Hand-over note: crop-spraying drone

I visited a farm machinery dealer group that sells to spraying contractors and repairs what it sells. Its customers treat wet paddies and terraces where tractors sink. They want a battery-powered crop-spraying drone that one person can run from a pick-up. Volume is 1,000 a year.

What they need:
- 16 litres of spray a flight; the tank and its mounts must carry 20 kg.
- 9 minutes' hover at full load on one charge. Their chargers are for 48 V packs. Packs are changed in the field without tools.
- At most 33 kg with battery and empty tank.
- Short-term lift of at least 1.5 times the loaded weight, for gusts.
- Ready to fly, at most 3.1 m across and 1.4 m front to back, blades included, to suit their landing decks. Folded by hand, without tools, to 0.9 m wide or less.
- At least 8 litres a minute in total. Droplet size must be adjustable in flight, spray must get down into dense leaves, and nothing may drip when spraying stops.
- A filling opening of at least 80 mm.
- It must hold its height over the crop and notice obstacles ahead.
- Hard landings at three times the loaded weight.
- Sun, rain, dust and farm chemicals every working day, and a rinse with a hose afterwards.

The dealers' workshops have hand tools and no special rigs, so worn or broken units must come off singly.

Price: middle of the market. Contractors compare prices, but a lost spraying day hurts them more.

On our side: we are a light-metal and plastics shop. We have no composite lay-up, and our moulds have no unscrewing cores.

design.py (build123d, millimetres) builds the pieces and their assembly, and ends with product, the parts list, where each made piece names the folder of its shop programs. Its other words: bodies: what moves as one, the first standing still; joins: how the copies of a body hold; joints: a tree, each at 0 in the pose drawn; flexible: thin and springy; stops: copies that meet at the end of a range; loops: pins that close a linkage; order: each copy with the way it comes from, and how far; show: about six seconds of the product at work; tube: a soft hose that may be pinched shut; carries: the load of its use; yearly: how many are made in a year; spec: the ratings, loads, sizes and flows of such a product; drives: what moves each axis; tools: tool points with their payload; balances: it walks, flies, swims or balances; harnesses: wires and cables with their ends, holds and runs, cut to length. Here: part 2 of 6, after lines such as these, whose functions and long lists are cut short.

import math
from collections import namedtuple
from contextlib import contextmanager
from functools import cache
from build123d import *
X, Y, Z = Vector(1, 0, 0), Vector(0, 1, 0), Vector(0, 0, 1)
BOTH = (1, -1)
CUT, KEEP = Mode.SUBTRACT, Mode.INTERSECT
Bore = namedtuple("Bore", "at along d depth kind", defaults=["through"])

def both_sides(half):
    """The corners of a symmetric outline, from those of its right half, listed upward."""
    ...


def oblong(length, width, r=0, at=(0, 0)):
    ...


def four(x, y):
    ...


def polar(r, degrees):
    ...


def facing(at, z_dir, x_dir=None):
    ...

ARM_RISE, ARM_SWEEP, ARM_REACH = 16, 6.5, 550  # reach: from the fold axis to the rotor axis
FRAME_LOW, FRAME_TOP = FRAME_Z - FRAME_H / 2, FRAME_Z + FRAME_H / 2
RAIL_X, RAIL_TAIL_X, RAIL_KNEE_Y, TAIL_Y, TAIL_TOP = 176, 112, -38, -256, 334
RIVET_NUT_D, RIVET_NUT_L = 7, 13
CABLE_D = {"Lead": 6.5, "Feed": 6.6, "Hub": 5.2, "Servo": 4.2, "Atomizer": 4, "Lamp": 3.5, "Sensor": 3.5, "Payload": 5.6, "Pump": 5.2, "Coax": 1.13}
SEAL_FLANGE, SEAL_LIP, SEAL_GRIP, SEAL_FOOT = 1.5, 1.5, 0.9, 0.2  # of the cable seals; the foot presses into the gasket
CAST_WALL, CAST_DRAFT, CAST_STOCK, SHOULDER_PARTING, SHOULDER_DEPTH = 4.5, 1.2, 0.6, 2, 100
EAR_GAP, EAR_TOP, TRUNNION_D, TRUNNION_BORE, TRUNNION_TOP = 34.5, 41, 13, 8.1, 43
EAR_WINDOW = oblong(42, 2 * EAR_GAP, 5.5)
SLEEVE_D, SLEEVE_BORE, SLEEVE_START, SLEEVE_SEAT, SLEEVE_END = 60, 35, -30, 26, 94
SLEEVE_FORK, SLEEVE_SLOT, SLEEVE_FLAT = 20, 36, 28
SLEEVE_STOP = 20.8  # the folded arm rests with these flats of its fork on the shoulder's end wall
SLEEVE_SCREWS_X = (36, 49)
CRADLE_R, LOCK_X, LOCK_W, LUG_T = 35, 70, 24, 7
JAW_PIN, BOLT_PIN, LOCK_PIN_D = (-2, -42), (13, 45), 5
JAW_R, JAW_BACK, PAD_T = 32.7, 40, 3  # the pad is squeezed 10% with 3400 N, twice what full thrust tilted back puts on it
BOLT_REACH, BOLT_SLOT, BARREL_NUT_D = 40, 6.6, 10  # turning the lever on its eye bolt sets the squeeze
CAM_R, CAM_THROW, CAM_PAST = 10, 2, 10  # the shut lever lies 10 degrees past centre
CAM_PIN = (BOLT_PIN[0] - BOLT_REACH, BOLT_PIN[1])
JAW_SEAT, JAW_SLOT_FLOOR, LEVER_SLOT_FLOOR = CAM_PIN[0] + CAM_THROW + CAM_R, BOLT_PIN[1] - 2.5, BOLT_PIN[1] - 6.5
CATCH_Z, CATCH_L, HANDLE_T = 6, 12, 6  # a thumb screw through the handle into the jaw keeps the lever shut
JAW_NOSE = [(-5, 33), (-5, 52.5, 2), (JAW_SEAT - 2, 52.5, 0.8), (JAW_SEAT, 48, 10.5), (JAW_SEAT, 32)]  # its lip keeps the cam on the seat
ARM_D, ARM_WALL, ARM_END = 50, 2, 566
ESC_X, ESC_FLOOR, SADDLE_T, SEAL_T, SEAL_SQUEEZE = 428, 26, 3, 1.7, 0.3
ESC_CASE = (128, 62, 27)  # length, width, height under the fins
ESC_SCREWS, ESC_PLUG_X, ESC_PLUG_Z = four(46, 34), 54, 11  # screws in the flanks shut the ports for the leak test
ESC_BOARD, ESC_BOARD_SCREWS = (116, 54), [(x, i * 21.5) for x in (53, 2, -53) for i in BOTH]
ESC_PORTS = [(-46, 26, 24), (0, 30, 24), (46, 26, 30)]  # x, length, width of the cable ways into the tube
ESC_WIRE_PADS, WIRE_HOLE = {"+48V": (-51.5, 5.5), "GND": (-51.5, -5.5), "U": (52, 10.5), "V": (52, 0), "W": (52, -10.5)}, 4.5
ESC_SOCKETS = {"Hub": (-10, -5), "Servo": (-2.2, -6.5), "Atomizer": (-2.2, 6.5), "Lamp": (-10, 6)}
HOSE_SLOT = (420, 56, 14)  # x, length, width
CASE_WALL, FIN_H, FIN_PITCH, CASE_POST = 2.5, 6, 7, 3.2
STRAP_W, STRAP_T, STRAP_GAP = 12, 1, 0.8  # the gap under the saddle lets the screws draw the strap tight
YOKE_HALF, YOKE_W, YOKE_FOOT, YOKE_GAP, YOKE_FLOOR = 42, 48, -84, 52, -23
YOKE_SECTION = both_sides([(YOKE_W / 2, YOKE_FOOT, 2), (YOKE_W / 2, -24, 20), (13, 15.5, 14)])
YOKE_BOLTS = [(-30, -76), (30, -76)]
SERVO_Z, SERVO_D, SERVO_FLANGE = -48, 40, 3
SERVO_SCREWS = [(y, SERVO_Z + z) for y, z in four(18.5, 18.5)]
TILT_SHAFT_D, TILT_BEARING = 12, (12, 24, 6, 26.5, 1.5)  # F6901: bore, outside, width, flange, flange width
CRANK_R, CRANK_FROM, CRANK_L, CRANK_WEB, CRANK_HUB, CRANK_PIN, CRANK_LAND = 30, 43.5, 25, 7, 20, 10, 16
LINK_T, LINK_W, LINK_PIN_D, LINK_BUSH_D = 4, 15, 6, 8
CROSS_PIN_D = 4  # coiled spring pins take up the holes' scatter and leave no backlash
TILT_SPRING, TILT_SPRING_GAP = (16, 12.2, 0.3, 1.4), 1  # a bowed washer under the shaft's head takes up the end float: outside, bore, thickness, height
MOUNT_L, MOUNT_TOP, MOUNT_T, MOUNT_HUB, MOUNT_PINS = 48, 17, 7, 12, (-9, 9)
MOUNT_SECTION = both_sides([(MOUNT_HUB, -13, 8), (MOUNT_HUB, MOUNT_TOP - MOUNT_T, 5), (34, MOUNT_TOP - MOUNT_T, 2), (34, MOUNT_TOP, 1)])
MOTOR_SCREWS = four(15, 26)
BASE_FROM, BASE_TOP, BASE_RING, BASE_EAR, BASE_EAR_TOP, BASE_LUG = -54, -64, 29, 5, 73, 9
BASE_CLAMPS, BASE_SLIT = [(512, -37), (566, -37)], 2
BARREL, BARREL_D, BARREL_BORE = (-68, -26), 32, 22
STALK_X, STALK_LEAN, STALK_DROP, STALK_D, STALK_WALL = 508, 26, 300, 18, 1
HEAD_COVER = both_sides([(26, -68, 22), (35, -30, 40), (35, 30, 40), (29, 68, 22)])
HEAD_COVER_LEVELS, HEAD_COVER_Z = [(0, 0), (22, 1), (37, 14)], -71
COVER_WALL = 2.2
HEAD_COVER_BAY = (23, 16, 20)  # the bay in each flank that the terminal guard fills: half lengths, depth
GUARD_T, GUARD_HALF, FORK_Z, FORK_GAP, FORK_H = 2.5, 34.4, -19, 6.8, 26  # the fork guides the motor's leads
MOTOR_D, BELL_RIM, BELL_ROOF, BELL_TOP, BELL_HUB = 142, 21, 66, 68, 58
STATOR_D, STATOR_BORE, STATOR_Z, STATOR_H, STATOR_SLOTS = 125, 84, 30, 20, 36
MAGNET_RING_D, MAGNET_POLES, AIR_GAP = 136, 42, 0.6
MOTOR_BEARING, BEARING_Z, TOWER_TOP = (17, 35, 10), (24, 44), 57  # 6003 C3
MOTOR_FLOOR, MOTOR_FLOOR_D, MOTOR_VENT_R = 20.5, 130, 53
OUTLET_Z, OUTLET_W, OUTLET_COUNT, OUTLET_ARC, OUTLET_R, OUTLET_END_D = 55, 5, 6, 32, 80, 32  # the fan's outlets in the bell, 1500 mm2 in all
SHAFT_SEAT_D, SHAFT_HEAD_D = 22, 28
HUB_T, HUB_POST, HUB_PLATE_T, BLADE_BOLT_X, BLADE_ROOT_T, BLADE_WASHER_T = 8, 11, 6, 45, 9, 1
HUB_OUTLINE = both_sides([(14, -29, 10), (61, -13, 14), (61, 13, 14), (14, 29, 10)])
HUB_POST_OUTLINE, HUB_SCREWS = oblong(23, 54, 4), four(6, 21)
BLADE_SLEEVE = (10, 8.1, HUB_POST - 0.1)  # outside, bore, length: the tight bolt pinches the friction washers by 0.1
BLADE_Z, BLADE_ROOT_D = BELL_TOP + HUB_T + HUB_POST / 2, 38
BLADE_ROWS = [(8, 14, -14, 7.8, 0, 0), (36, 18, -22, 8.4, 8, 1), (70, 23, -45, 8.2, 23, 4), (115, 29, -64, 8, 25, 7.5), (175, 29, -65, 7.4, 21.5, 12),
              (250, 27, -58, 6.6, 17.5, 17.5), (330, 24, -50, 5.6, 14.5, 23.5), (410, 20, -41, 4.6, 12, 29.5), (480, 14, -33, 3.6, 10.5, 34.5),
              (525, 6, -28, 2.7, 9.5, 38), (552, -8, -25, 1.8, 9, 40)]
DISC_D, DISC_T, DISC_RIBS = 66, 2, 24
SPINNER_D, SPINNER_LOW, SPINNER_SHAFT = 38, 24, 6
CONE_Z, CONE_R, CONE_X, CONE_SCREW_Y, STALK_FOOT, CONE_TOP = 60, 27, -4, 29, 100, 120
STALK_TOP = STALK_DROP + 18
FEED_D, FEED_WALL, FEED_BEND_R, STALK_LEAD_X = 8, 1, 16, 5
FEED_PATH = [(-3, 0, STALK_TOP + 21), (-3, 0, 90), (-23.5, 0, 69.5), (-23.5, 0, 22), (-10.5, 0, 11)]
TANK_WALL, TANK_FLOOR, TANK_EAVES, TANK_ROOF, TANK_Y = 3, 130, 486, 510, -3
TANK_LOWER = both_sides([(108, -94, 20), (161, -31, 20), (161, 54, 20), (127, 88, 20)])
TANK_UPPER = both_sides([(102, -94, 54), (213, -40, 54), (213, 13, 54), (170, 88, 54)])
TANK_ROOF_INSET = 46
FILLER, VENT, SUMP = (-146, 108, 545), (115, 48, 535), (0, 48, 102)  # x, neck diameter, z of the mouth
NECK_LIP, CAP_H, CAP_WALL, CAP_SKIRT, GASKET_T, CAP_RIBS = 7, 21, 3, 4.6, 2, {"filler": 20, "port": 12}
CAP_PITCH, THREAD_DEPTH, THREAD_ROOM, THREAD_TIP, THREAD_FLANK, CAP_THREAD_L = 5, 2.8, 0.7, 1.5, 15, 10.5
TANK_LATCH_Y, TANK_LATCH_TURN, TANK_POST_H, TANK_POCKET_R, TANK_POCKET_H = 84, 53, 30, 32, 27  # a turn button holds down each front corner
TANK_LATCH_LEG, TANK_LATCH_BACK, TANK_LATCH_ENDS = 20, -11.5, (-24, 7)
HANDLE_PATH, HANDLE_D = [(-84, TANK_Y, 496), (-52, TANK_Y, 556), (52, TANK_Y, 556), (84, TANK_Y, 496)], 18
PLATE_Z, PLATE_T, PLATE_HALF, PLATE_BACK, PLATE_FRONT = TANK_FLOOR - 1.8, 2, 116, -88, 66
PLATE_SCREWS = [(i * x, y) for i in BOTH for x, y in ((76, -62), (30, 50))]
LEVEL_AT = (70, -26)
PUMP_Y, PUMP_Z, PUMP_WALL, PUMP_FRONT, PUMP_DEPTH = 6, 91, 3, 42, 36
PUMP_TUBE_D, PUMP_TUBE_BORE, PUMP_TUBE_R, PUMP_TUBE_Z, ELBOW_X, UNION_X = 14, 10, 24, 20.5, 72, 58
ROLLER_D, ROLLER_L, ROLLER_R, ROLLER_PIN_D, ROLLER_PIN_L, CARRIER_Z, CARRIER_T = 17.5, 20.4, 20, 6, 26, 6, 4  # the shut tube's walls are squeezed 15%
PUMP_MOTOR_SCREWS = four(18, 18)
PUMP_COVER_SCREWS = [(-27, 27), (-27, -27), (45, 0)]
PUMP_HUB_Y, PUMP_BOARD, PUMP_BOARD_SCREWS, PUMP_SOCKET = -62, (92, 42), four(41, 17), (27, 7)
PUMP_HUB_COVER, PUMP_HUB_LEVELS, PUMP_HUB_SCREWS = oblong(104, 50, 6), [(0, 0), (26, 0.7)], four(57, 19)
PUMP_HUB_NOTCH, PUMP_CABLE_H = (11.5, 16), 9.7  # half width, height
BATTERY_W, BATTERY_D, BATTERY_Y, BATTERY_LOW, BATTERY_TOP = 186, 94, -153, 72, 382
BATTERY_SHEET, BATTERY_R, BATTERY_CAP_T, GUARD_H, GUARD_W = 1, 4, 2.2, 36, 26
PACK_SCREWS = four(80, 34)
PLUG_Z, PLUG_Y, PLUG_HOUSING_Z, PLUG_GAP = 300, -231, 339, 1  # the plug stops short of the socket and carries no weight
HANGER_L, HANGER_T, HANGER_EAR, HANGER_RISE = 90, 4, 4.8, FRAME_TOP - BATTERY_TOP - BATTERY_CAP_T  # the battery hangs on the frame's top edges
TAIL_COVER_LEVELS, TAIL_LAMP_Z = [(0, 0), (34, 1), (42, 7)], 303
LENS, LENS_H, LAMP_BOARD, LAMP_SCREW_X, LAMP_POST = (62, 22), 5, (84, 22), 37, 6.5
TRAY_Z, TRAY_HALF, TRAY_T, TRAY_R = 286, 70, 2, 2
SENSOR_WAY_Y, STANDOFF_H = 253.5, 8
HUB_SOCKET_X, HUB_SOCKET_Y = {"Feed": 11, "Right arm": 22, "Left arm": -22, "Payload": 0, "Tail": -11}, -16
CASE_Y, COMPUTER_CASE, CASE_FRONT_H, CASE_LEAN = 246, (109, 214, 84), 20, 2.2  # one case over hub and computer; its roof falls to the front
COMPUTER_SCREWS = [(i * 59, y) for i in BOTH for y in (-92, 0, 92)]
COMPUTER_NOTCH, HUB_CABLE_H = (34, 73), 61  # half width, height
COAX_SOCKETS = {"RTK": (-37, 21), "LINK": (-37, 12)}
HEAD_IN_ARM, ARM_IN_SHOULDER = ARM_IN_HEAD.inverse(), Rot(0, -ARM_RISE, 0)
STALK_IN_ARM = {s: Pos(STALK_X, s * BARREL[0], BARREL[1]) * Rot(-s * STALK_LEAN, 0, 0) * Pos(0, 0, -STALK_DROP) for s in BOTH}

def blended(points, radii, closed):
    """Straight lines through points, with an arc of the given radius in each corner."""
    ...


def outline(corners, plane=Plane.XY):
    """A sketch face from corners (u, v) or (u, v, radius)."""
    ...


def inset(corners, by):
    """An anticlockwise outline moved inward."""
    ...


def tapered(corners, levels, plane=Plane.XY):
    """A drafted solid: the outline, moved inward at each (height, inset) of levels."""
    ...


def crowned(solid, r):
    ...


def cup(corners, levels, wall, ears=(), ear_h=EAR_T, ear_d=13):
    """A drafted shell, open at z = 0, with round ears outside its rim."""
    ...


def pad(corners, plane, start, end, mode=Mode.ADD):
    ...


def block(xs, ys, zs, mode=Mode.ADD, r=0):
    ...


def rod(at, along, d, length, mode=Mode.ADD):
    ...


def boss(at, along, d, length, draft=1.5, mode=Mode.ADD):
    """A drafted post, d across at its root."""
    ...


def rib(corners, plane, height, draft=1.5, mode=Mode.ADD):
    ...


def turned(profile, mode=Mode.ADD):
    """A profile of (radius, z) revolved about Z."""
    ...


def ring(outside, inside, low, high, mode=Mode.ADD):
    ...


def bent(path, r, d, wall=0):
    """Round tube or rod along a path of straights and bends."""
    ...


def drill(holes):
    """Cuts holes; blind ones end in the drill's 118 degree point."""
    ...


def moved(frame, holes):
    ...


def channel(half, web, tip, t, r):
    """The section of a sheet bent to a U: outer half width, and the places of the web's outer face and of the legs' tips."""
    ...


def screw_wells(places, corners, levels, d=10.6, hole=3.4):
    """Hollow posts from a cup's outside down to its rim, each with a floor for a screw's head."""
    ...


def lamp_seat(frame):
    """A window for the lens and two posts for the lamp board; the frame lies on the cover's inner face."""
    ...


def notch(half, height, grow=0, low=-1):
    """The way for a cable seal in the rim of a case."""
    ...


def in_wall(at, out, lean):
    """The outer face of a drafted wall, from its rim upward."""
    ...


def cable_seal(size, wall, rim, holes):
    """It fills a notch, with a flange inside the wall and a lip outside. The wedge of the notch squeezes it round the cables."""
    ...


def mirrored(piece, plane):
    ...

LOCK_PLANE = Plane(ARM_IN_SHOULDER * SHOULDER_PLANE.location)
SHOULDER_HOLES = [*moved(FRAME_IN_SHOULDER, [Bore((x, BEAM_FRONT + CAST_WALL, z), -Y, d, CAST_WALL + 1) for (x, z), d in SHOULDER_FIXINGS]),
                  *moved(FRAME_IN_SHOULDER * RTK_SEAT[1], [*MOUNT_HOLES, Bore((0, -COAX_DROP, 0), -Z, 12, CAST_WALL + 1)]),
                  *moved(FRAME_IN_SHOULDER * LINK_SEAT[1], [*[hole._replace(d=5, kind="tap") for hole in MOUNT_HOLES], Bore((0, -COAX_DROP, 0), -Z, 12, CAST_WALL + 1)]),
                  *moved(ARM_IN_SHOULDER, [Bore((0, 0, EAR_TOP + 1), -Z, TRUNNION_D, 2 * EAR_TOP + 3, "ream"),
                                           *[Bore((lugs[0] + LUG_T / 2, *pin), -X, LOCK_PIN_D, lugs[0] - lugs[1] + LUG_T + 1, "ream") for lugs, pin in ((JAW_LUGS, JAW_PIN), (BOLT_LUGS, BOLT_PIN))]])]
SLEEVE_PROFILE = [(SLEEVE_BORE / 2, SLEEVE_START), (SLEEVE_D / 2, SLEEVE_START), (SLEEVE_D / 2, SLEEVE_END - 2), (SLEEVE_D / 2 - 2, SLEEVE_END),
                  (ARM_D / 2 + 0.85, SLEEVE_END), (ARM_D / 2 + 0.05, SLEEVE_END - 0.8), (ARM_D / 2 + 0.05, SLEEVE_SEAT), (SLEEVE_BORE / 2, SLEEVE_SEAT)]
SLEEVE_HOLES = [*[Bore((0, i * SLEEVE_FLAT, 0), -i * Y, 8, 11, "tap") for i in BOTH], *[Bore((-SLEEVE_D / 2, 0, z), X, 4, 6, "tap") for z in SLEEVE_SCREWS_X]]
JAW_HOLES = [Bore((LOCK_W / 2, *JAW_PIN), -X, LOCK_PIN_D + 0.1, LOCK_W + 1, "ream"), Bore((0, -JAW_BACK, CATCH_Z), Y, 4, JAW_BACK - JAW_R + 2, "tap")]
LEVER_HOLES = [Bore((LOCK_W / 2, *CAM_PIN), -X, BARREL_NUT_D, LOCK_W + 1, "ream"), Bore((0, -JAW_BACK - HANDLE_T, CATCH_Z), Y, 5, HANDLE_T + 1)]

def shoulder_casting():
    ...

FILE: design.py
@cache
def make_shoulder_right():
    with BuildPart() as shoulder:
        add(shoulder_casting())
        pad(EAR_WINDOW, LOCK_PLANE, -13, 20, CUT)
        drill(SHOULDER_HOLES)
    return shoulder.part


@cache
def make_shoulder_left():
    return mirrored(make_shoulder_right(), Plane.XZ)


TRUNNION_R = TRUNNION_D / 2 - 0.03
TRUNNION_PROFILE = [(TRUNNION_R - 0.4, TRUNNION_TOP), (TRUNNION_R, TRUNNION_TOP - 0.4), (TRUNNION_R, EAR_GAP - 0.12), (10, EAR_GAP - 0.12), (10, SLEEVE_FLAT)]


@cache
def make_hinge_trunnion():  # its wide foot is screwed down on the sleeve and its journal turns in the shoulder's ear
    with BuildPart() as trunnion:
        turned(solid_of(TRUNNION_PROFILE))
        rod((0, 0, 0), Z, TRUNNION_BORE, TRUNNION_TOP, CUT)
    return trunnion.part


@cache
def make_root_sleeve():
    with BuildPart() as sleeve:
        turned(SLEEVE_PROFILE)
        for ys in ((-SLEEVE_SLOT / 2, SLEEVE_SLOT / 2), (SLEEVE_FLAT, SLEEVE_D), (-SLEEVE_D, -SLEEVE_FLAT)):
            block((-SLEEVE_D, SLEEVE_D), ys, (SLEEVE_START, SLEEVE_FORK), CUT)
        for xs in ((SLEEVE_STOP, SLEEVE_D), (-SLEEVE_D, -SLEEVE_STOP)):
            block(xs, (-SLEEVE_D, SLEEVE_D), (SLEEVE_START, SLEEVE_FORK), CUT)
        drill(SLEEVE_HOLES)
    return sleeve.part


def jaw_section():
    with BuildSketch(Plane.YZ) as section:
        Circle(JAW_BACK)
        add(outline([(-5, 60), (-60, 60), (-60, -60), (-3, -60), (-3, 0), (-5, 0)]), mode=KEEP)
        add(outline(JAW_NOSE))
        add(outline([(-20, -30), (-6, -46), (2.2, -37.8), (-3, -32.5)]))
        with Locations(JAW_PIN):
            Circle(6)
        Circle(JAW_R, mode=CUT)
        fillet([v for v in section.vertices() if v.X < -10 and abs(math.hypot(v.X, v.Y) - JAW_BACK) < 0.01 and abs(v.Y) > 20], 3.2)
    return section.sketch


@cache
def make_lock_jaw():
    with BuildPart() as jaw:
        extrude(jaw_section(), LOCK_W / 2, both=True)
        block((-BOLT_SLOT / 2, BOLT_SLOT / 2), (-ARM_D, 0), (JAW_SLOT_FLOOR, SLEEVE_D), CUT)
        drill(JAW_HOLES)
    return jaw.part


def lever_section():
    """The cam, and a handle that stops on the jaw's back."""
    centre, back = Vector(0, *CAM_PIN) + Vector(0, *polar(CAM_THROW, CAM_PAST)), -JAW_BACK
    under, over = centre - Z * CAM_R, centre + Vector(0, -0.8, 0.6) * CAM_R
    corners = [(back, under.Z, 9), (back, -4, 8), (back - 8, -15, 1.5), (back - 12, -12, 1.5), (back - HANDLE_T, -2, 10), (back - HANDLE_T, under.Z - 1.3, 24)]
    handle = blended([under, *[Vector(0, y, z) for y, z, _ in corners], over], [0, *[r for _, _, r in corners], 0], False)
    return Face(Wire([*handle.edges(), Edge.make_three_point_arc(over, centre + Y * CAM_R, under)]))


@cache
def make_lock_lever():
    with BuildPart() as lever:
        extrude(lever_section(), LOCK_W / 2, both=True)
        block((-BOLT_SLOT / 2, BOLT_SLOT / 2), (-ARM_D, 0), (LEVER_SLOT_FLOOR, SLEEVE_D), CUT)
        drill(LEVER_HOLES)
    return lever.part


# ---------------------------------------------------------------- Arm and motor controller
BASE_PIN_X = 540
ARM_HOLES = [*[Bore((x, -ARM_D / 2, 0), Y, 4.1, ARM_WALL + 1) for x in SLEEVE_SCREWS_X], Bore((BASE_PIN_X, ARM_D / 2, 0), -Y, 4.1, ARM_WALL + 1)]
ARM_PORTS = [oblong(length, width, 8, (ESC_X + x, 0)) for x, length, width in ESC_PORTS]
ARM_HOSE_PORT = oblong(*HOSE_SLOT[1:], 6, (HOSE_SLOT[0], 0))
ESC_CEILING = ESC_CASE[2] - CASE_WALL
ESC_PLUG_HOLES = [Bore((x, y - math.copysign(ESC_PLUG_Z / ESC_CASE[2], y), ESC_PLUG_Z), -Vector(0, math.copysign(ESC_CASE[2], y), 1).normalized(), 4, CASE_WALL + 1, "tap")
                  for x, y in four(ESC_PLUG_X, ESC_CASE[1] / 2)]
ESC_CASE_HOLES = [*[Bore((x, y, 0), Z, 4, 8.5, "tap") for x, y in ESC_SCREWS], *[Bore((x, y, ESC_CEILING - CASE_POST), Z, 3, 5.5, "blind tap") for x, y in ESC_BOARD_SCREWS], *ESC_PLUG_HOLES]
CASE_EAR_T = STANDOFF_H - TRAY_T - SEAL_T  # the standoffs in the ears set the gasket's squeeze
COMPUTER_CASE_HOLES = [Bore((x, y, 0), Z, 4.5, CASE_EAR_T + 0.5) for x, y in COMPUTER_SCREWS]
COMPUTER_REAR = in_wall((0, -COMPUTER_CASE[1] / 2, 0), -Y, CASE_LEAN / COMPUTER_CASE[2])
HUB_CABLES = {"Feed": "Feed", "Right arm": "Hub", "Left arm": "Hub", "Payload": "Payload", "Tail": "Sensor"}


@cache
def make_arm_tube_right():
    with BuildPart() as tube:
        rod((SLEEVE_SEAT, 0, 0), X, ARM_D, ARM_END - SLEEVE_SEAT)
        rod((0, 0, 0), X, ARM_D - 2 * ARM_WALL, ARM_END, CUT)
        for port in ARM_PORTS:
            pad(port, Plane.XY, 0, ARM_D, CUT)
        pad(ARM_HOSE_PORT, Plane.XZ, 0, ARM_D, CUT)
        drill(ARM_HOLES)
    return tube.part


@cache
def make_arm_tube_left():
    return mirrored(make_arm_tube_right(), Plane.XZ)


def case_shape(size):
    return oblong(*size[:2], 7), [(0, 0), (size[2], 1)]


@cache
def controller_case_casting():
    length, width, height = ESC_CASE
    count = int((width - 12) / FIN_PITCH)
    with BuildPart() as case:
        cup(*case_shape(ESC_CASE), CASE_WALL, ESC_SCREWS, 6.5, 11)
        for k in range(count):
            rib(oblong(length - 14, 2.4, 1, (0, (k - (count - 1) / 2) * FIN_PITCH)), Plane.XY.offset(height - 0.5), FIN_H + 0.5, 3)
        for x, y in ESC_BOARD_SCREWS:
            boss((x, y, ESC_CEILING + 0.5), -Z, 7.4, CASE_POST + 0.5, 3)
            boss((x, y, height - 0.5), Z, 7, 5, 3)
    return case.part


@cache
def make_controller_case():
    with BuildPart() as case:
        add(controller_case_casting())
        drill(ESC_CASE_HOLES)
    return case.part


def computer_wedge(wall):
    """The computer's case as a solid, that far inside its skin."""
    width, length, height = COMPUTER_CASE
    roof = Plane((0, -length / 2, height), X, (0, height - CASE_FRONT_H, length)).offset(-wall)
    wedge = tapered(oblong(width, length, 7), [(0, wall), (2 * height, wall + 2 * CASE_LEAN)]).split(roof, Keep.BOTTOM)
    return wedge.fillet(CASE_WALL + 1 - wall, wedge.faces().sort_by(Axis(roof.origin, roof.z_dir))[-1].edges())


def computer_notch():
    return Solid.extrude(outline(notch(*COMPUTER_NOTCH), COMPUTER_REAR.offset(-CASE_WALL - 1)), COMPUTER_REAR.z_dir * 10)


@cache
def computer_case_casting():
    with BuildPart() as case:
        add(computer_wedge(0))
        for x, y in COMPUTER_SCREWS:
            boss((x, y, 0), Z, 13, CASE_EAR_T)
        add([computer_wedge(CASE_WALL), computer_notch()], mode=CUT)
    return case.part


@cache
def make_computer_case():
    with BuildPart() as case:
        add(computer_case_casting())
        drill(COMPUTER_CASE_HOLES)
    return case.part


@cache
def make_computer_cable_seal():
    with BuildPart() as seal:
        cable_seal(COMPUTER_NOTCH, CASE_WALL, 3.5, [((x, HUB_CABLE_H), CABLE_D[HUB_CABLES[name]]) for name, x in HUB_SOCKET_X.items()])
        for x in [i * y for _, y in COAX_SOCKETS.values() for i in BOTH]:  # the antennas' leads are laid in from above
            pad(oblong(1, 6, 0.45, (x, COMPUTER_NOTCH[1] + 1.5)), Plane.XY, -2 * CASE_WALL, SEAL_LIP, CUT)
    return seal.part


def flat_seal(corners, windows, holes, t=SEAL_T + SEAL_SQUEEZE):
    with BuildPart() as seal:
        pad(corners, Plane.XY, 0, t)
        for window in windows:
            pad(window, Plane.XY, 0, t, CUT)
        for at, d in holes:
            rod((*at, 0), Z, d, t, CUT)
    return seal.part


COMPUTER_GASKET = oblong(COMPUTER_CASE[0] + 18, COMPUTER_CASE[1] + 2, 14), [oblong(COMPUTER_CASE[0] - 9, COMPUTER_CASE[1] - 11, 3)], [(at, 4.5) for at in COMPUTER_SCREWS]


@cache
def make_computer_gasket():
    return flat_seal(*COMPUTER_GASKET)


@cache
def make_controller_saddle():
    with BuildPart() as saddle:
        pad(oblong(*ESC_CASE[:2], 7), Plane.XY, 0, SADDLE_T)
        for x, y in ESC_SCREWS:
            rod((x, y, 0), Z, 11, SADDLE_T)
            rod((x, y, 0), Z, 4.5, SADDLE_T, CUT)
        rib(oblong(ESC_CASE[0] - 2, 45, 3), Plane.XY, -15, 1)
        rib(oblong(ESC_CASE[0] - 7.5, 39.5, 1), Plane.XY, -16, -1, CUT)
        rod((-ESC_CASE[0], 0, -ESC_FLOOR), X, ARM_D, 2 * ESC_CASE[0], CUT)
        block((-ESC_CASE[0], ESC_CASE[0]), (-ARM_D, ARM_D), (-20, -12.5), CUT)
        for x, length, width in ESC_PORTS:
            pad(oblong(length, width, 8, (x, 0)), Plane.XY, -0.5, SADDLE_T, CUT)
    return saddle.part


SEAL_OUTLINE = both_sides([(38, -31, 2), (41, -39, 3), (51, -39, 3), (54, -31, 2), (64, -31, 7), (64, 31, 7), (54, 31, 2), (51, 39, 3), (41, 39, 3), (38, 31, 2)])
SEAL_WAYS = {name: ((x, -y), CABLE_D.get(name, CABLE_D["Lead"]) - SEAL_SQUEEZE) for name, (x, y) in {**ESC_WIRE_PADS, **ESC_SOCKETS}.items()}  # each hole grips its cable
CONTROLLER_SEAL = SEAL_OUTLINE, [], [*SEAL_WAYS.values(), *[(at, 4.5) for at in ESC_SCREWS]]


@cache
def make_controller_seal():
    return flat_seal(*CONTROLLER_SEAL)


@cache
def make_controller_strap():
    r, ear, top = ARM_D / 2, ESC_SCREWS[0][1] + 7, ESC_FLOOR - STRAP_GAP
    with BuildPart() as strap:
        with BuildSketch(Plane.YZ):
            Circle(r + STRAP_T)
            add(outline(both_sides([(r + STRAP_T, 0), (r + STRAP_T, top - STRAP_T, STRAP_T), (ear, top - STRAP_T), (ear, top + 2)])))
            Circle(r, mode=CUT)
            add(outline(both_sides([(r, 0), (r, top, 2 * STRAP_T), (ear + 1, top), (ear + 1, top + 3)])), mode=CUT)
        extrude(amount=STRAP_W / 2, both=True)
        for i in BOTH:
            rod((0, i * ESC_SCREWS[0][1], top), -Z, 4.5, STRAP_T, CUT)
    return strap.part


# ---------------------------------------------------------------- Tilt head
BASE_HOLES = [*moved(HEAD_IN_ARM, [Bore((x, i * (YOKE_W / 2 + BASE_EAR), z), -i * Y, 6.4, BASE_EAR + 1) for x, z in YOKE_BOLTS for i in BOTH]),
              *[hole for x, z in BASE_CLAMPS for hole in (Bore((x, BASE_LUG, z), -Y, 5.5, BASE_LUG - 0.9), Bore((x, -1, z), -Y, 5, BASE_LUG, "tap"))],
              Bore((BASE_PIN_X, BASE_RING, 0), -Y, 4, 5, "tap"),
              *moved(STALK_IN_ARM[1], [Bore((0, 0, STALK_DROP - BARREL_D / 2), Z, STALK_D + 0.1, BARREL_D + 1, "ream"), Bore((0, -BARREL_D / 2, STALK_DROP), Y, 4, 6, "tap")])]
YOKE_HOLES = [*[Bore((x, i * YOKE_W / 2, z), -i * Y, 6, 11, "blind tap") for x, z in YOKE_BOLTS for i in BOTH],
              *[Bore((i * YOKE_HALF, y, z), -i * X, 3, 8, "blind tap") for y, z in SERVO_SCREWS for i in BOTH],
              Bore((YOKE_HALF, 0, 0), -X, TILT_BEARING[1], 2 * YOKE_HALF + 1, "ream")]
MOTOR_MOUNT_HOLES = [*[Bore((x, y, MOUNT_TOP), -Z, 6.6, MOUNT_T + 0.5) for x, y in MOTOR_SCREWS],
                     Bore((MOUNT_L / 2, 0, 0), -X, TILT_SHAFT_D, MOUNT_L + 1, "ream"),
                     *[Bore((x, MOUNT_HUB, 0), -Y, CROSS_PIN_D, 2 * MOUNT_HUB + 1, "ream") for x in MOUNT_PINS]]
TILT_SHAFT_R, TILT_SHAFT_END, TILT_SHAFT_HEAD = TILT_SHAFT_D / 2 - 0.01, -CRANK_FROM - CRANK_L, CRANK_FROM + TILT_SPRING_GAP
TILT_SHAFT_PROFILE = [(TILT_SHAFT_R - 0.6, TILT_SHAFT_END), (TILT_SHAFT_R, TILT_SHAFT_END + 0.6), (TILT_SHAFT_R, TILT_SHAFT_HEAD), (7.5, TILT_SHAFT_HEAD), (7.5, TILT_SHAFT_HEAD + 1.5)]
TILT_SHAFT_HOLES = [Bore((TILT_SHAFT_D / 2, 0, z), -X, CROSS_PIN_D, TILT_SHAFT_D + 1, "ream") for z in (*MOUNT_PINS, -CRANK_FROM - CRANK_PIN)]
CRANK_HOLES = [Bore((-CRANK_HUB / 2, 0, CRANK_PIN), X, CROSS_PIN_D, CRANK_HUB + 1, "ream"),
               Bore((0, 0, 0), Z, TILT_SHAFT_D, CRANK_L + 1, "ream"), Bore((CRANK_R, 0, CRANK_L - CRANK_WEB), Z, 5, CRANK_WEB + 1, "tap")]
CRANK_SECTION = [(-CRANK_HUB / 2, -CRANK_HUB / 2, 6), (9, -CRANK_HUB / 2, 10), (CRANK_R + 6, -5.5, 5), (CRANK_R + 6, 5.5, 5), (9, CRANK_HUB / 2, 10), (-CRANK_HUB / 2, CRANK_HUB / 2, 6)]
LINK_HOLES = [Bore((0, y, LINK_T), -Z, LINK_BUSH_D, LINK_T + 1, "ream") for y in (0, -SERVO_Z)]


def head_base_section():
    """The extruded section: a ring for the arm, two ears for the yoke and a barrel for the stalk."""
    ear_in, ear_out = YOKE_W / 2 - 0.5, YOKE_W / 2 + BASE_EAR
    with BuildSketch(Plane.YZ) as section:
        Circle(BASE_RING)
        add(outline(both_sides([(ear_out, 0), (ear_out, BASE_EAR_TOP, 1), (ear_in, BASE_EAR_TOP, 1), (ear_in, 22, 2), (17, 22)])))
        add(outline(both_sides([(BASE_LUG, -45, 2), (BASE_LUG, -20)])))
        with Locations(Pos(BARREL[0] / 2, BARREL[1] / 2) * Rot(0, 0, math.degrees(math.atan2(BARREL[1], BARREL[0])))):
            Rectangle(math.hypot(*BARREL), 6)
        with Locations(BARREL):
            Circle(BARREL_D / 2)
            Circle(BARREL_BORE / 2, mode=CUT)
        Circle(ARM_D / 2, mode=CUT)
    return section.sketch


@cache
def head_base_blank():
    with BuildPart() as blank:
        extrude(head_base_section(), ARM_REACH + 80, dir=X)
        pad(oblong(YOKE_HALF - BASE_FROM, 300, 0, ((YOKE_HALF + BASE_FROM) / 2, 0)), Plane(HEAD_IN_ARM), -300, 0, KEEP)
    return blank.part


@cache
def make_head_base_right():
    with BuildPart() as base:
        add(head_base_blank())
        pad(oblong(200, 80), Plane(HEAD_IN_ARM), BASE_TOP, 0, CUT)
        pad(oblong(200, YOKE_W + 0.1), Plane(HEAD_IN_ARM), YOKE_FOOT, 0, CUT)
        block((0, 2 * ARM_REACH), (-BASE_SLIT / 2, BASE_SLIT / 2), (-ARM_D, 0), CUT)
        drill(BASE_HOLES)
    return base.part


@cache
def make_head_base_left():
    return mirrored(make_head_base_right(), Plane.XZ)


def yoke_section():
    with BuildSketch(Plane.YZ) as section:
        add(outline(YOKE_SECTION))
        with Locations((0, SERVO_Z)):
            Circle(SERVO_D / 2 + 0.2, mode=CUT)
        add(outline(oblong(14, 8, 3, (0, YOKE_FOOT + 8))), mode=CUT)
    return section.sketch


@cache
def make_tilt_yoke():
    with BuildPart() as yoke:
        extrude(yoke_section(), YOKE_HALF, both=True)
        block((-YOKE_GAP / 2, YOKE_GAP / 2), (-YOKE_W, YOKE_W), (YOKE_FLOOR, MOUNT_TOP), CUT)
        drill(YOKE_HOLES)
    return yoke.part


@cache
def make_tilt_cradle():
    with BuildPart() as cradle:
        pad(MOUNT_SECTION, Plane.YZ, -MOUNT_L / 2, MOUNT_L / 2)
        drill(MOTOR_MOUNT_HOLES)
    return cradle.part


def solid_of(profile):
    """An outside profile closed along the axis."""
    return [(0, profile[0][1]), *profile, (0, profile[-1][1])]


@cache
def make_tilt_shaft():
    with BuildPart() as shaft:
        turned(solid_of(TILT_SHAFT_PROFILE))
        drill(TILT_SHAFT_HOLES)
    return shaft.part


@cache
def make_crank():
    with BuildPart() as crank:
        pad(CRANK_SECTION, Plane.XY, 0, CRANK_L)
        block((CRANK_HUB / 2, 2 * CRANK_R), (-CRANK_HUB, CRANK_HUB), (0, CRANK_L - CRANK_WEB), CUT)
        ring(2 * CRANK_HUB, CRANK_LAND, 0, 1, CUT)  # only this land touches the bearing's inner ring
        drill(CRANK_HOLES)
    return crank.part


@cache
def tilt_link_blank():
    with BuildPart() as link:
        with BuildSketch() as shape:
            with Locations((0, 0), (0, -SERVO_Z)):
                Circle(LINK_W / 2)
            add(outline(oblong(8, -SERVO_Z, 0, (0, -SERVO_Z / 2))))
            fillet(shape.vertices().filter_by(lambda v: abs(abs(v.X) - 4) < 0.01), 6)
        extrude(amount=LINK_T)
    return link.part


@cache
def make_tilt_link():
    with BuildPart() as link:
        add(tilt_link_blank())
        drill(LINK_HOLES)
    return link.part


HEAD_COVER_SCREWS = [(y, z - HEAD_COVER_Z) for y, z in SERVO_SCREWS if z > SERVO_Z]
HEAD_LAMP = Pos(0, 0, HEAD_COVER_LEVELS[-1][0] - COVER_WALL) * Rot(0, 0, 90)
TAIL_LAMP = Pos(0, TAIL_LAMP_Z, TAIL_COVER_LEVELS[-1][0] - COVER_WALL)


def head_cover_notches():
    """Room for the tilt bearing's flange and the motor's leads, and the bay in each flank."""
    wide, narrow, depth = HEAD_COVER_BAY
    bay = outline(both_sides([(wide + (wide - narrow) / depth, -1), (narrow, depth, 2)]), Plane.YZ.offset(-50))
    return [tapered(oblong(29, 22, 3, (0, HEAD_COVER[3][1] - 1)), [(-1, 0), (25, 1)]), Solid.extrude(bay, X * 100)]


@cache
def make_head_cover():
    with BuildPart() as cover:
        cup(HEAD_COVER, HEAD_COVER_LEVELS, COVER_WALL)
        add(head_cover_notches(), mode=CUT)
        screw_wells(HEAD_COVER_SCREWS, HEAD_COVER, HEAD_COVER_LEVELS)
        lamp_seat(HEAD_LAMP)
    return cover.part


@cache
def make_terminal_guard():
    """Insulates the terminals from the yoke, shuts the cover's bays, and guides the motor's leads so that they don't flex at their lugs."""
    wide, narrow, depth = (size - 0.4 for size in HEAD_COVER_BAY)
    fork = FORK_Z - HEAD_COVER_Z
    with BuildPart() as guard:
        rib(both_sides([(GUARD_HALF - 1, 1 - wide), (GUARD_HALF - 1, wide - 1), (9, wide - 1, 1), (9, fork + 4, 2)]), Plane.XY, GUARD_T)
        for i in BOTH:
            loft([outline(oblong(3, 2 * wide, 0, (i * (GUARD_HALF - 1.5), 0))), outline(oblong(1.8, 2 * narrow, 0, (i * (GUARD_HALF - 1.8), 0)), Plane.XY.offset(depth))])
            rib(oblong(3, 6, 1, (i * (FORK_GAP + 3) / 2, fork)), Plane.XY, FORK_H, 0.6)
        for y, z in SERVO_SCREWS[1::2]:
            rod((y, z - HEAD_COVER_Z, 0), Z, 3.4, GUARD_T, CUT)
    return guard.part


LENS_SHAPE = oblong(*LENS, 9), [(0, 0), (LENS_H + 1.5, 0.1)]


@cache
def make_lamp_lens():
    with BuildPart() as lens:
        pad(oblong(LENS[0] + 4, LENS[1] + 4, 11), Plane.XY, 0, 1.5)
        cup(*LENS_SHAPE, 1.5)
    return lens.part


# ---------------------------------------------------------------- Rotor motor and propeller
TOWER_LIP = BEARING_Z[1] + MOTOR_BEARING[2]
RETAINER_GROOVE = (37, BEARING_Z[0] - 1.6, BEARING_Z[0])  # DIN 472 for a bore of 35
CIRCLIP_GROOVE = (16.2, BEARING_Z[0] - 1.1, BEARING_Z[0])  # DIN 471 for a shaft of 17
JOURNAL_R, TOWER_R = MOTOR_BEARING[0] / 2 + 0.005, MOTOR_BEARING[1] / 2 + 0.012  # m5 and G7: the outer rings slide in and are bonded
TOWER_BORE = [(TOWER_R + 0.6, MOUNT_TOP), (TOWER_R, MOUNT_TOP + 0.6), (TOWER_R, TOWER_LIP), (14, TOWER_LIP)]
STATOR_SEAT = [(STATOR_BORE / 2 - 0.6, STATOR_Z + STATOR_H), (STATOR_BORE / 2, STATOR_Z + STATOR_H - 0.6), (STATOR_BORE / 2, STATOR_Z), (STATOR_BORE / 2 + 3, STATOR_Z)]
MOTOR_BASE_HOLES = [Bore((x, y, MOUNT_TOP), Z, 6, 13, "tap") for x, y in MOTOR_SCREWS]
MAGNET_TOP = STATOR_Z + STATOR_H + 1
BELL_BORE = [(MAGNET_RING_D / 2 + 0.52, BELL_RIM), (MAGNET_RING_D / 2 + 0.02, BELL_RIM + 0.5), (MAGNET_RING_D / 2 + 0.02, MAGNET_TOP), (MAGNET_RING_D / 2 - 3, MAGNET_TOP)]
BELL_HOLES = [Bore((x, y, BELL_TOP), -Z, 5, BELL_TOP - BELL_HUB + 1, "tap") for x, y in HUB_SCREWS]
MOTOR_SHAFT_PROFILE = [(7.8, 20), (JOURNAL_R, 20.7), (JOURNAL_R, TOWER_LIP), (10.5, TOWER_LIP), (10.5, BELL_HUB - 1), (SHAFT_SEAT_D / 2 + 0.025, BELL_HUB),
                       (SHAFT_SEAT_D / 2 + 0.025, BELL_TOP), (SHAFT_HEAD_D / 2 - 0.03, BELL_TOP), (SHAFT_HEAD_D / 2 - 0.03, BELL_TOP + 2.5)]
PROP_HUB_HOLES = [*[Bore((x, y, HUB_T + HUB_POST), -Z, 5.3, HUB_T + HUB_POST + 1) for x, y in HUB_SCREWS], *[Bore((i * BLADE_BOLT_X, 0, HUB_T), -Z, 8, HUB_T + 1, "tap") for i in BOTH]]


@cache
def motor_base_casting():
    seat, top = STATOR_BORE / 2 + CAST_STOCK, STATOR_Z + STATOR_H
    with BuildPart() as base:
        turned([(17.1, MOUNT_TOP), (MOTOR_FLOOR_D / 2, MOUNT_TOP), (MOTOR_FLOOR_D / 2 - 0.2, MOTOR_FLOOR, 1), (seat + 1.4, MOTOR_FLOOR, 1), (seat, top), (39.2, top, 1),
                (38.2, MOTOR_FLOOR, 1.5), (22, MOTOR_FLOOR, 1.5), (21, TOWER_TOP, 1.5), (15.2, TOWER_TOP), (15, TOWER_LIP - CAST_STOCK), (16.2, TOWER_LIP - CAST_STOCK)])
        for x, y in MOTOR_SCREWS:
            boss((x, y, MOTOR_FLOOR - 1), Z, 12, 9.5, 3)
            boss((x, y, MOUNT_TOP), Z, 3.6, 13, -1.5, CUT)
        for k in range(6):
            spoke = Plane(Rot(0, 0, 60 * k))
            rib(oblong(12, 32, 5, (MOTOR_VENT_R, 0)), spoke.offset(MOUNT_TOP - 1), 6, -3, CUT)
            rib(oblong(20, 3, 0, (30, 0)), spoke.rotated((0, 0, 30)).offset(MOTOR_FLOOR - 1), 16, 2)
        rib(oblong(26, 14, 2, (MOTOR_VENT_R + 5, 0)), Plane.XY.offset(MOUNT_TOP - 1), 6, -3, CUT)  # the way of the leads
    return base.part


@cache
def make_motor_base():
    with BuildPart() as base:
        add(motor_base_casting())
        turned(solid_of(TOWER_BORE), CUT)
        turned([*STATOR_SEAT, (STATOR_SEAT[-1][0], STATOR_SEAT[0][1])], CUT)
        ring(RETAINER_GROOVE[0], 30, *RETAINER_GROOVE[1:], CUT)
        drill(MOTOR_BASE_HOLES)
    return base.part

@cache
def motor_bell_casting():
    r, ceiling = MOTOR_D / 2, BELL_ROOF - 2.5
    with BuildPart() as bell:
        turned([(r - 3.4, BELL_RIM), (r, BELL_RIM), (r - 0.7, BELL_ROOF, 6), (31, BELL_ROOF), (29, BELL_TOP), (10.2, BELL_TOP), (10.6, BELL_HUB),
                (15, BELL_HUB), (15.3, ceiling), (r - 4.4, ceiling, 3)])
        for x, y in HUB_SCREWS:
            boss((x, y, ceiling + 1), -Z, 10, ceiling + 1 - BELL_HUB, 3)
        for k in range(12):  # fan vanes draw air up through the windings and throw it out under the roof
            rib(oblong(32, 2.4, 1, (46, 0)), Plane(Rot(0, 0, 30 * k)).offset(ceiling + 0.5), -7.5, 3)
    return bell.part


@cache
def make_motor_bell():
    with BuildPart() as bell:
        add(motor_bell_casting())
        turned(solid_of(BELL_BORE), CUT)
        rod((0, 0, BELL_RIM), Z, SHAFT_SEAT_D, BELL_TOP, CUT)
        with BuildSketch(Plane.XY.offset(OUTLET_Z)):
            for k in range(OUTLET_COUNT):
                middle = 360 * k / OUTLET_COUNT
                SlotArc(Edge.make_circle(OUTLET_R, start_angle=middle - OUTLET_ARC / 2, end_angle=middle + OUTLET_ARC / 2), OUTLET_END_D)
        extrude(amount=OUTLET_W, mode=CUT)
        drill(BELL_HOLES)
    return bell.part


@cache
def make_motor_shaft():
    with BuildPart() as shaft:
        turned(solid_of(MOTOR_SHAFT_PROFILE))
        ring(20, *CIRCLIP_GROOVE, CUT)
    return shaft.part


SPACER = (MOTOR_BEARING[1] - 0.2, 31, BEARING_Z[1] - BEARING_Z[0] - MOTOR_BEARING[2])
INNER_SPACER = (21, MOTOR_BEARING[0] + 0.2, SPACER[2])


@cache
def make_bearing_spacer():
    with BuildPart() as spacer:
        ring(*SPACER[:2], 0, SPACER[2])
    return spacer.part


@cache
def make_inner_spacer():  # it backs the upper inner ring while the shaft is pressed in
    with BuildPart() as spacer:
        ring(*INNER_SPACER[:2], 0, INNER_SPACER[2])
    return spacer.part


@cache
def make_blade_clamp():
    with BuildPart() as clamp:
        pad(HUB_OUTLINE, Plane.XY, 0, HUB_T)
        pad(HUB_POST_OUTLINE, Plane.XY, HUB_T, HUB_T + HUB_POST)
        rod((0, 0, 0), Z, SHAFT_HEAD_D, 3, CUT)  # centres on the shaft's head
        drill(PROP_HUB_HOLES)
    return clamp.part


@cache
def make_clamp_plate():
    with BuildPart() as plate:
        pad(HUB_OUTLINE, Plane.XY, 0, HUB_PLATE_T)
        for x, y in HUB_SCREWS:
            rod((x, y, 0), Z, 5.5, HUB_PLATE_T, CUT)
        for i in BOTH:
            rod((i * BLADE_BOLT_X, 0, 0), Z, 8.3, HUB_PLATE_T, CUT)
    return plate.part


@cache
def make_blade_sleeve():
    with BuildPart() as sleeve:
        ring(*BLADE_SLEEVE[:2], 0, BLADE_SLEEVE[2])
    return sleeve.part


def camber_point(row, share, side=0):
    """A point of a blade's section, that share of the chord behind its nose: on the mean line, or on the upper (1) or lower (-1) face."""
    x, lead, trail, thick, pitch, rise = row
    chord = lead - trail
    half = 5 * (thick - 0.3) * (0.2969 * share ** 0.5 - 0.126 * share - 0.3516 * share ** 2 + 0.2843 * share ** 3 - 0.1036 * share ** 4) + 0.45 * share  # NACA four-digit
    camber = 0.14 * chord * (share * (1 - share) - 0.2) * (pitch > 0)
    return Vector(x, lead - chord * share, rise - chord * (share - 0.42) * math.tan(math.radians(pitch)) + camber + side * half)


@cache
def make_blade_ccw():  # carbon skins on a foam core; root and neck are solid laminate
    shares = (1, 0.8, 0.6, 0.4, 0.24, 0.12, 0.045, 0.01)
    sections = []
    for row in BLADE_ROWS:
        points = [*[camber_point(row, share, 1) for share in shares], camber_point(row, 0), *[camber_point(row, share, -1) for share in shares[::-1]]]
        sections.append(Face(Wire([Edge.make_spline(points, parameters=list(range(len(points)))), Edge.make_line(points[-1], points[0])])))
    with BuildPart() as blade:
        loft(sections)
        rod((0, 0, -BLADE_ROOT_T / 2), Z, BLADE_ROOT_D, BLADE_ROOT_T)
        rod((0, 0, -BLADE_ROOT_T), Z, BLADE_SLEEVE[0] + 0.2, 2 * BLADE_ROOT_T, CUT)
    return blade.part


@cache
def make_blade_cw():
    return mirrored(make_blade_ccw(), Plane.XZ)


# ---------------------------------------------------------------- Atomizer
STALK_HOLES = [Bore((0, -STALK_D / 2, STALK_DROP), Y, 4.1, STALK_WALL + 1)]
CONE_OUTSIDE = [(CONE_Z, CONE_X, CONE_R), (CONE_Z + 14, CONE_X, CONE_R - 0.3), (STALK_FOOT, 0, 12), (CONE_TOP, 0, 11.5)]  # z, centre x, radius
CONE_INSIDE = [(CONE_Z - 1, CONE_X, CONE_R - 2.2), (CONE_Z + 13.3, CONE_X, CONE_R - 2.5), (STALK_FOOT - 2.5, -0.3, 10.6)]


def skew_cone(rows):
    return Solid.make_loft([Wire.make_circle(r, Plane((x, 0, z))) for z, x, r in rows], ruled=True)


def d_shaft(d, flat, low, high, mode=Mode.ADD, draft=0):
    """A round with one flat, that far from its axis."""
    with BuildSketch(Plane.XY.offset(low)) as section:
        Circle(d / 2)
        add(outline(oblong(d, d, 0, (flat + d / 2, 0))), mode=CUT)
    extrude(section.sketch, high - low, taper=draft, mode=mode)


@cache
def make_stalk():
    with BuildPart() as stalk:
        ring(STALK_D, STALK_D - 2 * STALK_WALL, STALK_FOOT, STALK_TOP)
        drill(STALK_HOLES)
    return stalk.part


@cache
def make_atomizer_body():
    with BuildPart() as cone:
        add(skew_cone(CONE_OUTSIDE))
        for i in BOTH:
            boss((CONE_X, i * CONE_SCREW_Y, CONE_Z), Z, 7.4, 10)
            rod((CONE_X, i * CONE_SCREW_Y, CONE_Z), Z, 2.3, 8, CUT)
        add(skew_cone(CONE_INSIDE), mode=CUT)
        rod((0, 0, STALK_FOOT - 3), Z, STALK_D - 2 * STALK_WALL, 4, CUT)
        boss((0, 0, STALK_FOOT), Z, STALK_D + 0.04, 21, -0.5, CUT)
    return cone.part


@cache
def make_feed_pipe():
    with BuildPart() as pipe:
        bent(FEED_PATH, FEED_BEND_R, FEED_D, FEED_WALL)
    return pipe.part


@cache
def make_spray_disc():
    with BuildPart() as disc:
        rod((0, 0, 0), Z, DISC_D, DISC_T)
        boss((0, 0, DISC_T), Z, 10.6, 6)
        with BuildSketch(Plane.XY.offset(DISC_T)):
            with PolarLocations(DISC_D / 2 - 9, DISC_RIBS):
                Rectangle(16, 1.1)
        extrude(amount=2.8)
        d_shaft(SPINNER_SHAFT, SPINNER_SHAFT / 2 - 0.5, DISC_T, 9, CUT)
        rod((0, 0, 0), Z, 3.4, DISC_T, CUT)
    return disc.part


# ---------------------------------------------------------------- Tank and pumps
TANK_HOLES = [*[Bore((x, y, TANK_FLOOR), Z, RIVET_NUT_D, TANK_WALL + 1) for x, y in PLATE_SCREWS], Bore((*LEVEL_AT, TANK_FLOOR), Z, 20, TANK_WALL + 1),
              Bore((SUMP[0], TANK_Y, SUMP[2]), Z, SUMP[1] - 2 * NECK_LIP, TANK_WALL + 2)]
THREAD_START, CAP_GAP = 1.6, THREAD_DEPTH + THREAD_ROOM  # above the cap's rim; from the neck to the root of the cap's thread
CAP_RELIEF_TOP = CAP_H - CAP_WALL - GASKET_T
CAP_GROOVE_Z = THREAD_START - CAP_PITCH + (THREAD_ROOM - 0.1) * math.tan(math.radians(THREAD_FLANK))  # the loaded flanks touch
TANK_LATCH_HOLES = [Bore((0, 0, 0), Z, LINK_PIN_D + 0.2, LINK_T + 0.5)]
PORT_CAP_HOLES = [Bore((0, 0, CAP_H), -Z, 20, CAP_WALL + 1)]
PUMP_OUTLINE = [(PUMP_FRONT, -35.4, 4), (PUMP_FRONT, 35.4, 4), (-35.4, 35.4, 35.3), (-35.4, -35.4, 35.3)]


def cap_seat(neck):
    """The frame of a cap's rim, screwed down on its gasket."""
    x, _, mouth = neck
    return facing((x, TANK_Y, mouth), Z if mouth > FRAME_TOP else -Z, X) * Pos(0, 0, GASKET_T + CAP_WALL - CAP_H)


def thread_turns(crest, z, count):
    """The necks' thread, or the groove for it in a cap, turn by turn."""
    depth = THREAD_DEPTH + 0.4
    foot = THREAD_TIP / 2 + depth * math.tan(math.radians(THREAD_FLANK))
    section = outline([(crest - depth, -foot), (crest, -THREAD_TIP / 2), (crest, THREAD_TIP / 2), (crest - depth, foot)], Plane.XZ)
    turn = Solid.sweep(section, Wire([Edge.make_helix(CAP_PITCH, CAP_PITCH, crest)]), is_frenet=True)
    return [Pos(0, 0, z + k * CAP_PITCH) * Rot(0, 0, 90) * turn for k in range(count)]


def latch_pocket(s, wall):
    """The hollow in a front corner of the tank that a latch turns into."""
    r = TANK_POCKET_R + wall
    plan = outline(oblong(2 * r, 4 * r, r - 0.5, (s * RAIL_X, TANK_LATCH_Y + r)), Plane.XY.offset(FRAME_TOP + TANK_POST_H - wall))
    pocket = Solid.extrude(plan, Z * (TANK_POCKET_H + 2 * wall))
    return pocket.fillet(4 + wall, [edge for edge in pocket.edges() if edge.bounding_box().size.Z < 0.01])


def tank_body(wall):
    """The tank as a solid, that far inside its skin."""
    slope = math.atan2(TANK_ROOF - TANK_EAVES, TANK_ROOF_INSET)
    with BuildPart() as tank:
        upper = tapered(TANK_UPPER, [(FRAME_TOP + wall, wall), (TANK_EAVES - wall * math.tan(math.pi / 4 - slope / 2), wall), (TANK_ROOF - wall, TANK_ROOF_INSET + wall * math.tan(slope / 2))])
        add(upper.fillet(9 - wall, [edge for edge in upper.edges() if edge.bounding_box().size.Z < 0.01]))
        for s in BOTH:
            add(latch_pocket(s, wall), mode=CUT)
            fillet(tank.edges(Select.NEW), 4 - wall)
        lower = Solid.extrude(outline(inset(TANK_LOWER, wall + 0.5), Plane.XY.offset(TANK_FLOOR + wall)), Z * (FRAME_TOP + 20 - TANK_FLOOR))
        add(lower.fillet(10 - wall, lower.faces().sort_by(Axis.Z)[0].edges()) & Solid.extrude(outline(inset(TANK_UPPER, wall + 1)), Z * TANK_ROOF))
        if wall:  # inside, the step's edge is broken
            add(tapered(TANK_LOWER, [(FRAME_TOP + wall - 2.3, wall + 1.5), (FRAME_TOP + wall + 1, wall - 1.8)]) & Solid.extrude(outline(inset(TANK_UPPER, 8)), Z * TANK_ROOF))
        for (x, d, mouth), root in ((FILLER, TANK_EAVES - 20), (VENT, TANK_EAVES - 20), (SUMP, TANK_FLOOR + 20)):
            neck = Solid.make_cylinder(d / 2 - wall, abs(mouth - root) - wall)
            add(facing((x, TANK_Y, root), Z * (mouth - root)) * crowned(neck, 2.4))
            fillet(tank.edges(Select.NEW), 1 + wall)
        bent(HANDLE_PATH, 18, HANDLE_D - 2 * wall)
        fillet(tank.edges(Select.NEW), 1 + wall)
        for neck in (FILLER, VENT, SUMP) * (wall == 0):
            add([cap_seat(neck) * turn for turn in thread_turns(neck[1] / 2 + THREAD_DEPTH, THREAD_START, 2)])
    return tank.part


@cache
def make_tank():
    with BuildPart() as tank:
        add(tank_body(0))
        add(tank_body(TANK_WALL), mode=CUT)
        for x, d, mouth in (FILLER, VENT):
            rod((x, TANK_Y, mouth - 5), Z, d - 2 * NECK_LIP, 10, CUT)
        drill(TANK_HOLES)
    return tank.part


@cache
def cap_moulding(d, ribs):
    """A ribbed cap for a neck of that diameter; its rim is at z = 0."""
    bore = d / 2 + THREAD_ROOM + 0.05
    r = bore + CAP_SKIRT
    with BuildPart() as cap:
        turned([(bore, 0), (r, 0), (r - 0.2, CAP_H, 2), (0, CAP_H), (0, CAP_H - CAP_WALL), (bore - 0.18, CAP_H - CAP_WALL)])
        for k in range(ribs):
            rib(oblong(5, 2.2, 0.8, (r, 0)), Plane(Rot(0, 0, 360 * k / ribs)), CAP_H - 2.5, 1)
    return cap.part


def cap_thread(d):  # cut after moulding, in place of an unscrewing core
    rod((0, 0, CAP_THREAD_L), Z, d + 2 * CAP_GAP + 0.1, CAP_RELIEF_TOP - CAP_THREAD_L, CUT)
    for turn in thread_turns(d / 2 + CAP_GAP, CAP_GROOVE_Z, 4):
        add(turn.split(Plane.XY.offset(CAP_RELIEF_TOP - 0.5), Keep.BOTTOM), mode=CUT)


@cache
def make_filler_cap():
    with BuildPart() as cap:
        add(cap_moulding(FILLER[1], CAP_RIBS["filler"]))
        cap_thread(FILLER[1])
    return cap.part


@cache
def make_port_cap():
    with BuildPart() as cap:
        add(cap_moulding(VENT[1], CAP_RIBS["port"]))
        cap_thread(VENT[1])
        drill(PORT_CAP_HOLES)
    return cap.part


@cache
def make_tank_latch():
    back, leg = TANK_LATCH_BACK, TANK_LATCH_LEG
    with BuildPart() as latch:
        pad([(back, 0), (back + leg, 0), (back + leg, LINK_T), (back + LINK_T, LINK_T), (back + LINK_T, leg), (back, leg)], Plane.YZ, *TANK_LATCH_ENDS)
        drill(TANK_LATCH_HOLES)
    return latch.part


@cache
def make_pump_plate():
    with BuildPart() as plate:
        pad(channel(PLATE_HALF, PLATE_Z, PUMP_Z - 26, PLATE_T, PLATE_T), Plane.XZ, -PLATE_FRONT, -PLATE_BACK)
        pad(both_sides([(70, PLATE_BACK, 8), (100, -50, 8), (100, PUMP_Y - 28, 3), (PLATE_HALF + 1, PUMP_Y - 28), (PLATE_HALF + 1, PUMP_Y + 28), (100, PUMP_Y + 28, 8), (60, PLATE_FRONT, 8)]),
            Plane.XY, 0, TANK_FLOOR, KEEP)
        for (y, z), d in [((0, 0), 16), *[(at, 4.5) for at in PUMP_MOTOR_SCREWS]]:
            rod((-PLATE_HALF, PUMP_Y + y, PUMP_Z + z), X, d, 2 * PLATE_HALF, CUT)
        for at, d in [((0, TANK_Y), 58), (LEVEL_AT, 28), *[(at, 5.5) for at in PLATE_SCREWS], *[((x, PUMP_HUB_Y + y), 4.2) for x, y in PUMP_BOARD_SCREWS],
                      *[((x, PUMP_HUB_Y + y), 4.2) for x, y in PUMP_HUB_SCREWS]]:
            rod((*at, PLATE_Z), -Z, d, PLATE_T, CUT)
    return plate.part


def pump_room():
    """The track and the two notches for the tube's fittings."""
    track = tapered(PUMP_OUTLINE, [(PUMP_WALL, PUMP_WALL + 0.55), (PUMP_DEPTH + 1, PUMP_WALL + 0.2)])
    notch = both_sides([(6.9, PUMP_TUBE_Z - 7, 6.8), (7.3, PUMP_DEPTH + 1)])
    return track.fuse(*[Solid.extrude(outline(notch, Plane((PUMP_FRONT - 6, i * PUMP_TUBE_R, 0), Y, X)), X * 8) for i in BOTH])


@cache
def make_pump_housing():
    with BuildPart() as housing:
        add(tapered(PUMP_OUTLINE, [(0, 0.6), (PUMP_DEPTH, 0)]))
        for x, y in PUMP_COVER_SCREWS:
            boss((x, y, PUMP_DEPTH), -Z, 8, 11)
            rod((x, y, PUMP_DEPTH), -Z, 2.3, 8.5, CUT)
        add(pump_room(), mode=CUT)
        for at, d in [((0, 0), 16), *[(at, 4.5) for at in PUMP_MOTOR_SCREWS]]:
            rod((*at, 0), Z, d, PUMP_WALL, CUT)
    return housing.part


@cache
def make_pump_cover():
    with BuildPart() as cover:
        pad(PUMP_OUTLINE, Plane.XY, 0, 2.5)
        for x, y in PUMP_COVER_SCREWS:
            rod((x, y, 0), Z, 9, 2.5)
            rod((x, y, 0), Z, 3.2, 2.5, CUT)
        for i in BOTH:  # tongues keep the fittings down in their notches
            rib(oblong(2.4, 10, 0.6, (PUMP_FRONT - 1.7, i * PUMP_TUBE_R)), Plane.XY, PUMP_TUBE_Z + 6.9 - PUMP_DEPTH, 1)
    return cover.part


@cache
def make_roller_carrier():
    with BuildPart() as carrier:
        boss((0, 0, 0), Z, 2 * ROLLER_R + 12, CARRIER_T, 1)
        boss((0, 0, CARRIER_T), Z, 14, PUMP_TUBE_Z - CARRIER_Z - CARRIER_T)
        d_shaft(8, 3, 0, PUMP_TUBE_Z, CUT, -0.6)
        for k in range(3):
            rod((*polar(ROLLER_R, 60 + 120 * k), PUMP_TUBE_Z - CARRIER_Z - ROLLER_PIN_L / 2), Z, ROLLER_PIN_D - 0.06, CARRIER_T, CUT)
    return carrier.part


ROLLER_BORE = ROLLER_PIN_D + 0.2


@cache
def make_pump_roller():
    with BuildPart() as roller:
        ring(ROLLER_D, ROLLER_BORE, 0, ROLLER_L)
    return roller.part


PUMP_HUB_ENDS = [in_wall((i * PUMP_HUB_COVER[0][0], 0, 0), i * X, PUMP_HUB_LEVELS[1][1] / PUMP_HUB_LEVELS[1][0]) for i in (-1, 1)]
PUMP_HUB_GASKET = oblong(124, 51, 5), [oblong(94, 42, 3)], [(at, 4.5) for at in PUMP_HUB_SCREWS]


def pump_hub_notches():
    return [Solid.extrude(outline(notch(*PUMP_HUB_NOTCH), wall.offset(-COVER_WALL - 1)), wall.z_dir * 8) for wall in PUMP_HUB_ENDS]


@cache
def make_pump_hub_cover():
    with BuildPart() as cover:
        for x, y in PUMP_HUB_SCREWS:
            rib(oblong(15, 10, 4, (x - math.copysign(2.5, x), y)), Plane.XY, STANDOFF_H - PLATE_T - SEAL_T)
            rod((x, y, 0), Z, 4.4, STANDOFF_H, CUT)
        cup(PUMP_HUB_COVER, PUMP_HUB_LEVELS, COVER_WALL)
        add(pump_hub_notches(), mode=CUT)
    return cover.part


@cache
def make_pump_hub_gasket():
    return flat_seal(*PUMP_HUB_GASKET)


@cache
def make_pump_cable_seal():
    with BuildPart() as seal:
        cable_seal(PUMP_HUB_NOTCH, COVER_WALL, 2.4, [((i * PUMP_SOCKET[1], PUMP_CABLE_H), CABLE_D["Pump"]) for i in BOTH])
    return seal.part


# ---------------------------------------------------------------- Battery and tail
BATTERY_H = BATTERY_TOP - BATTERY_LOW
BATTERY_CAP = oblong(BATTERY_W + 2 * BATTERY_CAP_T + 0.9, BATTERY_D + 2 * BATTERY_CAP_T + 0.9, BATTERY_R + 3), [(0, 0), (GUARD_H, 0.38)]
PLUG_SCREW_X, PLUG_SCREW_Z = 22, 338
SHELL_WINDOW = oblong(70, 26, 6, (0, PLUG_HOUSING_Z - BATTERY_LOW + 14))  # the way of the leads; a grommet shuts it in the front shell
COLLAR_T, COLLAR = 6, (oblong(BATTERY_W - 1, BATTERY_D - 1, BATTERY_R + 0.5), [oblong(136, 74, 4)], [(at, 10.5) for at in PACK_SCREWS])
HANGER_HOLES = [Bore((x, y, 0), Z, 4.5, HANGER_T + 0.5) for x, y in PACK_SCREWS[:2]]
